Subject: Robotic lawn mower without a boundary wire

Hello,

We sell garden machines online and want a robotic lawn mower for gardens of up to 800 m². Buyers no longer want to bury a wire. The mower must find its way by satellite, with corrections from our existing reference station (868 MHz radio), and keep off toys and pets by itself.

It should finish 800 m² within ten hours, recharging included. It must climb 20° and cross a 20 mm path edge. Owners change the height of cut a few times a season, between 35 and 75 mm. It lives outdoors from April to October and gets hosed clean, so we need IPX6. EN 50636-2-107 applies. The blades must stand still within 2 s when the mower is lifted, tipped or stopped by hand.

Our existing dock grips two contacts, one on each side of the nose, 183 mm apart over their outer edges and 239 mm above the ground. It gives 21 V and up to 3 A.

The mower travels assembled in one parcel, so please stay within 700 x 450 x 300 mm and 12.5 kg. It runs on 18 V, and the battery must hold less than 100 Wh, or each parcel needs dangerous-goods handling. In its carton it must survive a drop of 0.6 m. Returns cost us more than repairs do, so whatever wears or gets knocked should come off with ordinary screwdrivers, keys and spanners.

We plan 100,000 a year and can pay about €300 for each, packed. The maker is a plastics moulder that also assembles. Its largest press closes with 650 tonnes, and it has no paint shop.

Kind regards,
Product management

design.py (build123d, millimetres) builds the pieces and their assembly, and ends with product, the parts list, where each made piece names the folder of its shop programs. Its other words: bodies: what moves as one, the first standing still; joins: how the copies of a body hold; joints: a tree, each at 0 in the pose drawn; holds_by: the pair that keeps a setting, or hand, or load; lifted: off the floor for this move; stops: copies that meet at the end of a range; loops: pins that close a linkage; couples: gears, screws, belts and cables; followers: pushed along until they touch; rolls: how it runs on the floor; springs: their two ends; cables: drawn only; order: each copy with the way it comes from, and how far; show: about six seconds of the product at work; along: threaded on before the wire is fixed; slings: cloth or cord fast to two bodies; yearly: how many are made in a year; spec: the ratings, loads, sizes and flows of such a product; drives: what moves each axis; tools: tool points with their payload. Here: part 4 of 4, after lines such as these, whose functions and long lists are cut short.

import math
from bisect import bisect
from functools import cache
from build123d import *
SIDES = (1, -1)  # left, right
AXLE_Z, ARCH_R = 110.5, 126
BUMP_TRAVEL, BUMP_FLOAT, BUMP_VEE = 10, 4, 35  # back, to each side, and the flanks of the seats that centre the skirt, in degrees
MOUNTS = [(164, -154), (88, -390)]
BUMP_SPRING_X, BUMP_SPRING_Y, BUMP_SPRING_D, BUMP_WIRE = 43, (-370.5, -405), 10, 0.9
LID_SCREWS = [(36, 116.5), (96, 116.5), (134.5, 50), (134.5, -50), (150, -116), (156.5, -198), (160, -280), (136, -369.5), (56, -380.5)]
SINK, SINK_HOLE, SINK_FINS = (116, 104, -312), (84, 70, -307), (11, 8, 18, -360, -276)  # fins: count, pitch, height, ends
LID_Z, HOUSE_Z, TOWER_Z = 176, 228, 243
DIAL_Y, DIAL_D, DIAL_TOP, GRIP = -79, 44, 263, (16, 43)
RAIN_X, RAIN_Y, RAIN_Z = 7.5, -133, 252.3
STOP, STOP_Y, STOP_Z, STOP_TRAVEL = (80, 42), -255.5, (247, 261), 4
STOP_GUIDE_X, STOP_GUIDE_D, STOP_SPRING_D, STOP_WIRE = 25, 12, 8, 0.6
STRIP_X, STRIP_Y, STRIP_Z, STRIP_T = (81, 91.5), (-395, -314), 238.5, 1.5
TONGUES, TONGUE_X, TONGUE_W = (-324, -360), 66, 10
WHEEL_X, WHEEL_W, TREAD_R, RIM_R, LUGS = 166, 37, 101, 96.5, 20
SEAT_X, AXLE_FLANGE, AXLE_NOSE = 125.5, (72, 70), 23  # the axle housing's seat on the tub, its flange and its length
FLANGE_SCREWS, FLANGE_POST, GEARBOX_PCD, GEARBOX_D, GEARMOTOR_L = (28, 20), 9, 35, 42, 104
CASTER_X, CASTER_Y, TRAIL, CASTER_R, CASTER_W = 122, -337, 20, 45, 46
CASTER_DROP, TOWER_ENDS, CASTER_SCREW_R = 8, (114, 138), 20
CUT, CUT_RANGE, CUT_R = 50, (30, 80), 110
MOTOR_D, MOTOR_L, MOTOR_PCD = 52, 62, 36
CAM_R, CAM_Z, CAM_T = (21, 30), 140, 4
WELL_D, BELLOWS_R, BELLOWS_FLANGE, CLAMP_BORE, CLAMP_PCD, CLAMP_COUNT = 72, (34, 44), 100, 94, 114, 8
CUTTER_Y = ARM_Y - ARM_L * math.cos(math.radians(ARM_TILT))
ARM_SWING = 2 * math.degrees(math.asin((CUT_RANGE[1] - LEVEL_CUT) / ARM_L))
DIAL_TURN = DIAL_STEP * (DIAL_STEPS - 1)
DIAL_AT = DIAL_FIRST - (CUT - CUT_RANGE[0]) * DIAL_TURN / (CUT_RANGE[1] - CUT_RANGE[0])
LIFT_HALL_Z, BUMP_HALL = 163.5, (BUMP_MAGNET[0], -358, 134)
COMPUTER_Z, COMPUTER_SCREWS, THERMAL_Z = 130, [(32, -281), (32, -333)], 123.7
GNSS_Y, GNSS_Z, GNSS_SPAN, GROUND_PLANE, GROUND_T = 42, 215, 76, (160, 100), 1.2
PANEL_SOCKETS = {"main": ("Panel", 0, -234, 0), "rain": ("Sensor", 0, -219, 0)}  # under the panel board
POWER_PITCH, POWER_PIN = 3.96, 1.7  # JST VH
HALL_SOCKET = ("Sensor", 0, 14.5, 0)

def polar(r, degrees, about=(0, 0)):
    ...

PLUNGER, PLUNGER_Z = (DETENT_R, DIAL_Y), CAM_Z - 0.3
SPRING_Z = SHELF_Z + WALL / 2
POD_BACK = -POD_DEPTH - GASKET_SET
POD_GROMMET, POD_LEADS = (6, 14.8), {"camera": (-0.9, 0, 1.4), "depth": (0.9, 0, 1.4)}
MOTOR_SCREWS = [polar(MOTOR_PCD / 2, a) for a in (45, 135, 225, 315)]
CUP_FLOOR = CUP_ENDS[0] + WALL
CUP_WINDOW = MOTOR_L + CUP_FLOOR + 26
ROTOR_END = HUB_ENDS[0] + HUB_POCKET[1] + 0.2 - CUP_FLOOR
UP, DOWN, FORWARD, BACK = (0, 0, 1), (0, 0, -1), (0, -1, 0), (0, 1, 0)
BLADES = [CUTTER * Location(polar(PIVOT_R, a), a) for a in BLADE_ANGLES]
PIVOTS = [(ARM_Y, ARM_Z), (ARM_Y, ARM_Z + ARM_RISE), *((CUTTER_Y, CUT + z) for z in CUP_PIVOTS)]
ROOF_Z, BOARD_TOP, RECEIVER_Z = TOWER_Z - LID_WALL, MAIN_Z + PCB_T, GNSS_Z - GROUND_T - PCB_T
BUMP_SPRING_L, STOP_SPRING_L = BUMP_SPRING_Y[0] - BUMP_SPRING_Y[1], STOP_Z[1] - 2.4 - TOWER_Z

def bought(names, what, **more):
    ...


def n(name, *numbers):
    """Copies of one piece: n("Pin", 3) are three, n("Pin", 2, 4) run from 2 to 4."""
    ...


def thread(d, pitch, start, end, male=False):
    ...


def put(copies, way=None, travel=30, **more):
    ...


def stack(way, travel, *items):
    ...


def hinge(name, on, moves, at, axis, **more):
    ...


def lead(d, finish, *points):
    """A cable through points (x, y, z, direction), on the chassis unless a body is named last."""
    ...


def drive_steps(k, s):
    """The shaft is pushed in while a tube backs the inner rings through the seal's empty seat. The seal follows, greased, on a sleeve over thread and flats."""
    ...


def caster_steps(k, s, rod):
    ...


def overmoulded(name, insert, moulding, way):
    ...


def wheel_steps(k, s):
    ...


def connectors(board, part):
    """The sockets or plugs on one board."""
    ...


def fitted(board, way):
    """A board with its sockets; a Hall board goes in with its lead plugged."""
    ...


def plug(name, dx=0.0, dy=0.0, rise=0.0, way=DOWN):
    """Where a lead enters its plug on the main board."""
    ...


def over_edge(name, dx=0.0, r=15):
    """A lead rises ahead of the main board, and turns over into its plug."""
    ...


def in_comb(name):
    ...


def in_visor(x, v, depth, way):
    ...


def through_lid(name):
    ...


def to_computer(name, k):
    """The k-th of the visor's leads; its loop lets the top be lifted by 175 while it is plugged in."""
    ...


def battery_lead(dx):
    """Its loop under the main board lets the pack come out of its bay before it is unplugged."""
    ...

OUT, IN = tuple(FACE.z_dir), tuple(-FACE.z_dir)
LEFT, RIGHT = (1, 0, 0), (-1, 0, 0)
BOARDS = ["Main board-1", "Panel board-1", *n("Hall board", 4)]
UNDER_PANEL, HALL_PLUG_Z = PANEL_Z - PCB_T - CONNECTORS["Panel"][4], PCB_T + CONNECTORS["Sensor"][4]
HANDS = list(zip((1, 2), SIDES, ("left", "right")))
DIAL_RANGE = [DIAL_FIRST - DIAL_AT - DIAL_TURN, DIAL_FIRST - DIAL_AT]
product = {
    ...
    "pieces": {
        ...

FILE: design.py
        **bought("Cutter stator", CUTTER_MOTOR := "brushless motor 52 mm, 18 V 54 W, 2250 rpm, Hall sensors, sealed shaft", material="steel", finish="aluminium", grams=430, threads=[thread(4, 0.7, (*at, 0), (*at, 9)) for at in MOTOR_SCREWS]),
        **bought("Cutter rotor", CUTTER_MOTOR, material="steel", finish="steel", grams=180, threads=[thread(4, 0.7, (0, 0, ROTOR_END), (0, 0, ROTOR_END + 11))]),
    },
    "bodies": {
        "chassis": ["Tub-1"],
        **{f"{hand} wheel": [*(f"{p}-{k}" for p in ("Gearmotor shaft", "Drive wheel", "Tread", "Wheel washer", "Wheel nut", "Wheel cap")), *n("Axle bearing inner", 2 * k - 1, 2 * k)] for k, s, hand in HANDS},
        **{f"{hand} stem": [f"{hand.title()} caster rod-1", f"Stem pin-{k}", f"Stem screw-{k}", f"Stem washer-{k}", f"Stem magnet-{k}", *n("Caster bearing inner", 2 * k - 1, 2 * k), f"Push ring-{k}", f"Caster axle washer-{k}", f"Caster axle screw-{k}"] for k, s, hand in HANDS},
        **{f"{hand} caster": [*n("Caster half", 2 * k - 1, 2 * k), *n("Caster bearing outer", 2 * k - 1, 2 * k), *n("Caster screw", 4 * k - 3, 4 * k)] for k, s, hand in HANDS},
        "bumper": ["Skirt-1", *n("Bumper magnet", 4), *n("Magnet screw", 2)], "stop button": ["Stop button-1", "Stop magnet-1"],
        "dial": ["Dial-1", "Dial shaft-1", "Shaft clip-1", "Height cam-1"], "detent ball": ["Plunger ball-1"],
        "lower arm": ["Lift arm-1"], "upper arm": ["Lift arm-2"],
        "cutter": ["Motor cup-1", "Motor ring-1", "Bellows-1", "Cutter stator-1", "Shield-1", *n("Motor screw", 4), *n("Pivot pin", 3, 4), *n("Pivot clip", 3, 4)],  # the bellows' flange stays on the tub
        "disc": ["Cutter rotor-1", "Shaft key-1", "Cutter hub-1", "Hub washer-1", "Hub screw-1", "Cutting disc-1", *n("Disc screw", 3), *n("Blade insert", 3), *n("Blade screw", 3)],
        **{f"blade {k}": [f"Blade-{k}"] for k in (1, 2, 3)},
    },
    "joins": [
        *([bush, "Tub-1", "press"] for bush in n("Caster bush", 4)), *([cap, "Tub-1", "press"] for cap in n("Tower cap", 2)), ["Sensor grommet-1", "Camera bracket-1", "press"], ["Battery pad-1", "Battery-1", "glue"],
        *(join for on in BOARDS for socket, head in zip(connectors(on, "socket"), connectors(on, "plug")) for join in ([socket, on, "solder"], [head, socket, "press"])),
        ["Pack plug-1", "Battery-1", "press"],  # all plugs grip by their contacts and latch, and are pulled out for service
        ["Keypad-1", "Lid-1", "glue"], ["Display pane-1", "Lid-1", "glue"], ["Key panel-1", "Lid-1", "glue"], ["Sensor window-1", "Sensor housing-1", "glue"], ["Speaker-1", "Sensor housing-1", "glue"],
        ["Stop magnet-1", "Stop button-1", "glue"], ["Dial-1", "Dial shaft-1", "overmould"],
        *([insert, "Cutting disc-1", "press"] for insert in n("Blade insert", 3)),  # knurled, and melted in with a hot tip
        *(join for k, s, hand in HANDS for rod in [f"{hand.title()} caster rod-1"] for join in (
            [f"Tread-{k}", f"Drive wheel-{k}", "overmould"], [f"Wheel cap-{k}", f"Drive wheel-{k}", "snap"], [f"Shaft seal-{k}", f"Axle housing-{k}", "press"],
            [f"Stem pin-{k}", rod, "press"], [f"Push ring-{k}", rod, "press"], [f"Stem magnet-{k}", rod, "glue"],  # the push rings' teeth bite into the rod
            *(join for i in (2 * k - 1, 2 * k) for join in ([f"Axle bearing outer-{i}", f"Axle housing-{k}", "press"], [f"Axle bearing inner-{i}", f"Gearmotor shaft-{k}", "press"],  # the inner rings are a push fit
                                                            [f"Caster bearing outer-{i}", f"Caster half-{i}", "press"])))),
    ],
    "joints": [
        *(hinge(f"{hand} drive", "chassis", f"{hand} wheel", (s * WHEEL_X, 0, AXLE_Z), LEFT) for k, s, hand in HANDS),
        *({"name": f"{hand} swivel", "type": "turn-slide", "on": "chassis", "moves": f"{hand} stem", "at": [s * CASTER_X, CASTER_Y, TOWER_ENDS[0]], "axis": list(UP), "range": [-CASTER_DROP, 0], "lifted": True, "holds_by": "load"} for k, s, hand in HANDS),
        *(hinge(f"{hand} caster", f"{hand} stem", f"{hand} caster", (s * CASTER_X, CASTER_Y + TRAIL, CASTER_R), LEFT) for k, s, hand in HANDS),
        {"name": "bump", "type": "slide", "on": "chassis", "moves": "bumper", "at": [0, MOUNTS[0][1], SPRING_Z], "axis": list(BACK), "range": [0, BUMP_TRAVEL]},  # it also floats sideways and yaws
        {"name": "stop", "type": "slide", "on": "chassis", "moves": "stop button", "at": [0, STOP_Y, STOP_Z[0]], "axis": list(DOWN), "range": [0, STOP_TRAVEL]},
        hinge("height dial", "chassis", "dial", (0, DIAL_Y, CAM_Z), UP, range=DIAL_RANGE, holds_by=["Plunger ball-1", "Height cam-1"]),
        {"name": "detent", "type": "slide", "on": "chassis", "moves": "detent ball", "at": [*PLUNGER, PLUNGER_Z], "axis": list(DOWN), "range": [0, 1.8]},
        hinge("lift", "chassis", "lower arm", (0, *PIVOTS[0]), RIGHT),
        hinge("upper arm", "chassis", "upper arm", (0, *PIVOTS[1]), RIGHT),
        hinge("cup pivot", "lower arm", "cutter", (0, *PIVOTS[2]), RIGHT),
        hinge("spindle", "cutter", "disc", (0, CUTTER_Y, CUT), UP),
        *(hinge(f"blade {k}", "disc", f"blade {k}", at.position, UP) for k, at in zip((1, 2, 3), BLADES)),
    ],
    "loops": [{"between": ["upper arm", "cutter"], "at": [0, *PIVOTS[3]], "axis": list(RIGHT)}],
    # The cutter's weight keeps the arm's finger on the cam's thread; a root lifts it off, up to CUT_TOP. The thread raises the finger evenly, so that the arm's angle goes by its arc sine
    "couples": [{"follows": "lift", "drive": "height dial", "ratio": -ARM_SWING / DIAL_TURN, "between": ["Lift arm-1", "Height cam-1"]}],
    "followers": [{"joint": "detent", "between": ["Plunger ball-1", "Height cam-1"], "toward": -1}],
    "stops": [*({"joint": "height dial", "at": at, "between": ["Height cam-1", "Tub-1"]} for at in DIAL_RANGE),
              {"joint": "bump", "at": 0, "between": ["Skirt-1", "Mount washer-3"]}, {"joint": "bump", "at": BUMP_TRAVEL, "between": ["Skirt-1", "Tub-1"]},
              {"joint": "stop", "at": 0, "between": ["Stop button-1", "Deck-1"]}, {"joint": "stop", "at": STOP_TRAVEL, "between": ["Stop button-1", "Lid-1"]}],
    "springs": [*({"copy": f"Bumper spring-{k}", "from": ["chassis", [s * BUMP_SPRING_X, BUMP_SPRING_Y[0], SPRING_Z]], "to": ["bumper", [s * BUMP_SPRING_X, BUMP_SPRING_Y[1], SPRING_Z]]} for k, s, hand in HANDS),
                *({"copy": f"Stop spring-{k}", "from": ["chassis", [s * STOP_GUIDE_X, STOP_Y, TOWER_Z]], "to": ["stop button", [s * STOP_GUIDE_X, STOP_Y, TOWER_Z + STOP_SPRING_L]]} for k, s, hand in HANDS)],
    "slings": [["Bellows-1", "chassis", "cutter"]],  # a rubber bellows, clamped at both ends, that folds and is never taut
    "rolls": {"along": list(FORWARD), "wheels": [*([f"{hand} drive", f"Tread-{k}"] for k, s, hand in HANDS), *([f"{hand} caster", *n("Caster half", 2 * k - 1, 2 * k)] for k, s, hand in HANDS)]},
    "drives": [*({"joint": f"{hand} drive", "by": [f"Gearmotor-{k}", f"Gearmotor shaft-{k}"], "rated": 3, "peak": 6, "speed": 260} for k, s, hand in HANDS),
               {"joint": "spindle", "by": ["Cutter stator-1", "Cutter rotor-1"], "rated": 0.23, "peak": 0.35, "speed": 13500}],
    "tools": [{"on": "Cutting disc-1", "at": [0, CUTTER_Y, CUT], "payload_kg": 0}],
    # Rails: 18 V from the battery, 12 A at most, by two contacts a pole, a fuse of 15 A, a shunt and the main switch, a 50 A transistor; 5 V, 3 A from a step-down converter; 3.3 V, 0.3 A from a regulator.
    # The power key, by the panel's cable, or the dock closes the main switch; the controller holds it, and lets go at a long press or a low battery. Off, bridges and all other rails are dead.
    # Two diodes feed the step-down converter from the switched 18 V or from the dock, so that the controller starts in the dock even when the pack has cut itself off.
    # 21 V, 3 A from the charging strips: a surge clamp, a bleed resistor, a switch and a diode. The controller closes that switch only between 5 and 45 C at the pack's thermistor, and opens it when the shunt reads the end of the charge.
    # 18 V: a bridge of 5.5 A for each wheel motor (2.8 A peak), and three half bridges of 50 A and 10 milliohms for the cutter (3.8 A rated and 5.7 A peak, at 80 %); each motor's cable of eight cores carries its Hall sensors too.
    # Each wheel's bridge returns through a shunt of 10 milliohms, which an amplifier reads at its pads: 0.5 V an ampere.
    # 5 V: the vision computer, which feeds camera, depth sensor and speaker; the satellite receiver; the comparators; the panel board. 3.3 V: controller, inertial unit, gates, display, keys, rain studs and all Hall sensors.
    # A latch is cleared by either of the stop button's two channels (by the panel's cable; pressed, or its magnet lost), by both lift sensors together (each by its own cable) or by the tilt switch on the main board.
    # Without the controller its nine gates then short the windings of all three motors: the disc stands within a second. Only a new start signal sets it again. There are no friction brakes.
    # Each lift sensor and each of the bumper's two sensors also goes to an input. Every lead between top and tub lets the top be held 175 above its place.
    # A cable of several cores is drawn as one, and the plug at a bought module is drawn as part of that module
    "cables": [
        *(lead(d, colour, *battery_lead(dx)) for d, colour, dx in ((2.2, "red", -1.5 * POWER_PITCH), (1.2, "yellow", 0), (2.2, "black", 1.5 * POWER_PITCH))),
        *(lead(4.5, "black", (s * (SEAT_X - GEARMOTOR_L + 5), 0, AXLE_Z + 19, UP), (s * 53, -10, 155, (s, -0.45, 0.15)), *over_edge(f"{hand} motor")) for k, s, hand in HANDS),
        lead(4.5, "black", (0, CUTTER_Y - 12, CUT + CUP_FLOOR + MOTOR_L, UP, "cutter"), (0, CUTTER_Y - 12, CUT + CUP_WINDOW - 18, UP, "cutter"), (0, CUTTER_Y - 30, CUT + CUP_WINDOW, FORWARD, "cutter"),
             (0, CUTTER_Y - 36, CUT + CUP_WINDOW, FORWARD, "cutter"), (72, -186, 162, BACK), in_comb("cutter"), *over_edge("cutter")),
        lead(4, "grey", (0, PANEL_SOCKETS["main"][2], UNDER_PANEL, DOWN), (0, -252, 202, FORWARD), (-28, -280, 202, RIGHT), (-56, -252, 202, BACK), (-60, -200, 202, (-0.2, 1, 0)), (-88, -80, 202, BACK),
             plug("panel", 0, -15, 15, BACK), plug("panel")),
        *(lead(1.4, "blue", (s * (RAIN_X + 12), RAIN_Y, ROOF_Z - 1.6, (s, 0, 0)), (s * 44.5, -156, 235, FORWARD), (s * 44.5, -198, 226, (0, -1, -0.6)), (s * 12, PANEL_SOCKETS["rain"][2], 211, (-s, 0, 0)),
               (s * 2.5, PANEL_SOCKETS["rain"][2], UNDER_PANEL, UP)) for s in SIDES),
        *(lead(2.5, "white", (s * (CASTER_X - HALL_SOCKET[2]), CASTER_Y, LIFT_HALL_Z - HALL_PLUG_Z, DOWN), (s * (CASTER_X - HALL_SOCKET[2]), CASTER_Y + 11, 141, BACK), in_comb(f"{hand} lift"),
               (s * 104, -80, 146, (-s * 0.2, 1, 0.3)), (s * 93, -22, 187, (0, 1, 0.8)), plug(f"{hand} lift", (s - 1) * 4, -14, 11, BACK), plug(f"{hand} lift")) for k, s, hand in HANDS),
        *(lead(2.5, "white", (s * BUMP_HALL[0], BUMP_HALL[1] + HALL_SOCKET[2], BUMP_HALL[2] + HALL_PLUG_Z, UP), (s * (BUMP_HALL[0] + 12), -342, 156, (s, 0.3, 0)), (s * 74, -300, 146, (s * 0.6, 1, 0)), in_comb(f"{hand} bumper"),
               (s * 106, -85, 152, (-s * 0.2, 1, 0.3)), (s * 98, -22, 188, (0, 1, 0.8)), *last, plug(f"{hand} bumper"))
          for (k, s, hand), last in zip(HANDS, ([plug("left bumper", 9, -20, 14, BACK)], [plug("right bumper", -30, -40, 17, BACK), plug("right bumper", -12, 0, 12, LEFT)]))),
        lead(3.2, "grey", (0, SINK_HOLE[2] + 25.5, COMPUTER_Z + 7, UP), (13, -276, 151, (1, 0.5, 0)), in_comb("computer"), (104, -88, 159, (-0.2, 1, 0.3)), (97, -24, 193, (0, 1, 0.8)), plug("computer", 8, -26, 18, BACK), plug("computer")),
        lead(2.5, "grey", (0, GNSS_Y - 24.5, RECEIVER_Z - 5, DOWN), (-10, GNSS_Y - 22, 197.4, (-1, 0.4, 0)), (-70, 44, 197.4, BACK), plug("receiver", -46, -20, 10, LEFT), plug("receiver", 40, -20, 10, LEFT),
             plug("receiver", 50, -10, 10, BACK), plug("receiver", 40, 0, 10, RIGHT), plug("receiver", 10, 0, 10, RIGHT), plug("receiver")),
        *(lead(1.8, colour, (s * TONGUE_X, TONGUES[0] + 12, STRIP_Z - 1.6, BACK), (s * 57, -304, 233, (-s, 0, -0.5)), (s * 20, -306, 202, (-s, 0, -1)), *through_lid(pole), (-14 + s * 1.2, -294 - s * 1.2, 155, (-1, 1, -0.1)),
               (-84, -288 - s * 2, 152, RIGHT), (-110 + s * 2, -262, 148, BACK), (-110 + s * 2, -170, 142, BACK), in_comb(pole), *over_edge("charger", s * 2, 12)) for s, colour, pole in zip(SIDES, ("red", "black"), ("plus", "minus"))),
        *(lead(1.4, "black", *start, *(in_visor(POD_GROMMET[0] + dx, POD_GROMMET[1], POD_BACK - deep, DOWN) for deep in (-1.5, 4)), (3 + dx, -322, 211, (0, 1, -0.8)), *to_computer(name, k))
          for k, ((name, (dx, _, _)), start) in enumerate(zip(POD_LEADS.items(), ([in_visor(-3.5, 18, -18, LEFT)], [in_visor(18, 20, -13, FORWARD), in_visor(12.5, 14.8, -15.5, (-1, 0, -0.7))])))),
        lead(1.4, "red", in_visor(61, 26, -6.6, DOWN), in_visor(58, 22, -36, (-0.3, -0.3, -1)), (18, -316, 201, (-1, 0.3, -0.8)), *to_computer("speaker", 2)),
    ],
    "order": [
        put("Tub-1"), put(n("Caster bush", 2), DOWN), *stack(UP, 50, n("Caster bush", 3, 4), ["Plunger-1", "Plunger ball-1"]),
        *stack(DOWN, 40, "Breather-1", "Sink gasket-1", "Heat sink-1", n("Sink screw", 6), "Service gasket-1", "Service cover-1", n("Service screw", 2)), put("Breather nut-1", UP),
        *(fitted(on, way) for on, way in zip(BOARDS, (UP, DOWN, DOWN, DOWN, UP, UP))),
        *stack(UP, 60, "Thermal pad-1", "Vision computer-1", n("Computer screw", 4), "@Hall board-3", "@Hall board-4", n("Hall screw", 5, 8)),
        *(step for k, s, hand in HANDS for step in drive_steps(k, s)),
        *stack(UP, 90, "Lift bracket-1", n("Bracket screw", 4), "Height cam-1"), put("Lift arm-1", path=[[0, -10, 0], [0, 0, 90]]), put("Pivot pin-1", LEFT, 85), put("Pivot clip-1", UP),
        {"group": "cutter", "steps": [put("Motor cup-1"), *stack(UP, 140, "Motor ring-1", ["Cutter stator-1", "Cutter rotor-1"])]},
        put("@cutter", UP, 150), put("Pivot pin-3", LEFT, 85), put("Pivot clip-3", UP), put("Lift arm-2", UP, 40), put(["Pivot pin-2", "Pivot pin-4"], LEFT, 85), put(["Pivot clip-2", "Pivot clip-4"], UP),
        *stack(DOWN, 70, "Bellows-1", "Clamp ring-1", n("Clamp screw", CLAMP_COUNT), "Shield-1", n("Motor screw", 4)), put("Shaft key-1", path=[[4, 0, 0], [0, 0, -30]]), *stack(DOWN, 30, "Cutter hub-1", "Hub washer-1", "Hub screw-1"),
        *(step for k, s, hand in HANDS for step in caster_steps(k, s, f"{hand.title()} caster rod-1")),
        *stack(UP, 60, "@Hall board-1", "@Hall board-2", n("Hall screw", 4), "@Main board-1", n("Board screw", 6), connectors("Main board-1", "plug"), "Main gasket-1"),
        {"group": "sensor unit", "steps": [put("Camera bracket-1"), put("Sensor grommet-1", IN), put(["Camera-1", "Depth sensor-1"], OUT), *stack(IN, 30, n("Module washer", 4), n("Module screw", 4)),
                                           *stack(OUT, 40, "Sensor gasket-1", "Sensor housing-1", "Sensor window-1"), put(n("Sensor screw", 4), IN), put("Speaker-1", IN)]},
        {"group": "deck", "steps": [put("Deck-1"), *(put(f"{p}-{k}", (s, 0, 0), 40) for k, s, hand in HANDS for p in ("Strip rail", "Charging strip")), *stack(DOWN, 60, n("Strip terminal", 2), n("Terminal washer", 2), n("Strip screw", 4))]},
        {"group": "button", "steps": [put("Stop button-1"), put("Stop magnet-1", DOWN)]}, overmoulded("dial", "Dial shaft-1", "Dial-1", UP),
        {"group": "top", "steps": [put("Lid-1"), *stack(UP, 30, "Lid grommet-1", "Keypad-1", "Display pane-1", "Key panel-1", n("Stud washer", 2), "Scale plate-1", n("Rain stud", 2), "Dial ring-1"),
                                   put("@dial", UP, 125), put("Shaft clip-1", (*polar(-1, DIAL_AT), 0), 15),
                                   *stack(DOWN, 90, n("Rain terminal", 2), n("Rain nut", 2), "@Panel board-1", n("Panel screw", 4), "Ground plane-1", "Satellite receiver-1", n("Receiver screw", 4), connectors("Panel board-1", "plug")),
                                   *stack(UP, 130, "Shell-1", n("Shell screw", 6), "@sensor unit", n("Foot screw", 2), n("Stop spring", 2), "@button", "@deck"), *stack(DOWN, 90, n("Deck washer", 6), n("Deck screw", 6))]},
        put("@top", UP, 140), put(n("Lid screw", 2 * len(LID_SCREWS)), DOWN, 20),
        {"group": "battery", "steps": [put("Battery-1"), *stack(UP, 30, "Battery pad-1", "Pack plug-1")]}, {"group": "hatch", "steps": [put("Battery hatch-1"), put("Hatch gasket-1", UP)]},
        *stack(DOWN, 90, "@battery", "@hatch", n("Hatch screw", 6), "Rear cover-1", n("Rear screw", 2), n("Mount washer", 4)),
        put(n("Bumper spring", 2), path=[[0, -8, 0], [0, 0, -80]]), {"group": "bumper", "steps": [put("Skirt-1"), *stack(UP, 30, n("Bumper magnet", 2), n("Bumper magnet", 3, 4), n("Magnet screw", 2))]},
        put("@bumper", path=[[0, 0, -1.9], [0, -9, 0], [0, 0, -130]]), *stack(DOWN, 70, n("Mount washer", 5, 8), n("Mount screw", 4)),
        *(step for k, s, hand in HANDS for step in wheel_steps(k, s)),
        {"group": "disc", "steps": [put("Cutting disc-1"), put(n("Blade insert", 3), UP)]}, *stack(DOWN, 30, "@disc", n("Disc screw", 3), n("Blade", 3), n("Blade screw", 3)),
    ],
    "show": [{"move": {"height dial": DIAL_RANGE[0]}, "seconds": 1}, {"move": {"height dial": DIAL_RANGE[1]}, "seconds": 1.2},
             {"move": {"roll": 600, "spindle": -2160}, "seconds": 2.4, "steady": True}, {"move": {"bump": BUMP_TRAVEL}, "seconds": 0.3},
             {"move": {"bump": 0, "roll": 300, "spindle": -3240, "left swivel.turn": 180, "right swivel.turn": -180}, "seconds": 1.4}, {"move": {"stop": STOP_TRAVEL}, "seconds": 0.3}, {"move": {"stop": 0}, "seconds": 0.3}],
    "spec": {"size": [400, 600, 263], "grams": 11000, "volts": 18, "ip": 56},  # the rating is IPX6, with no figure for dust
}
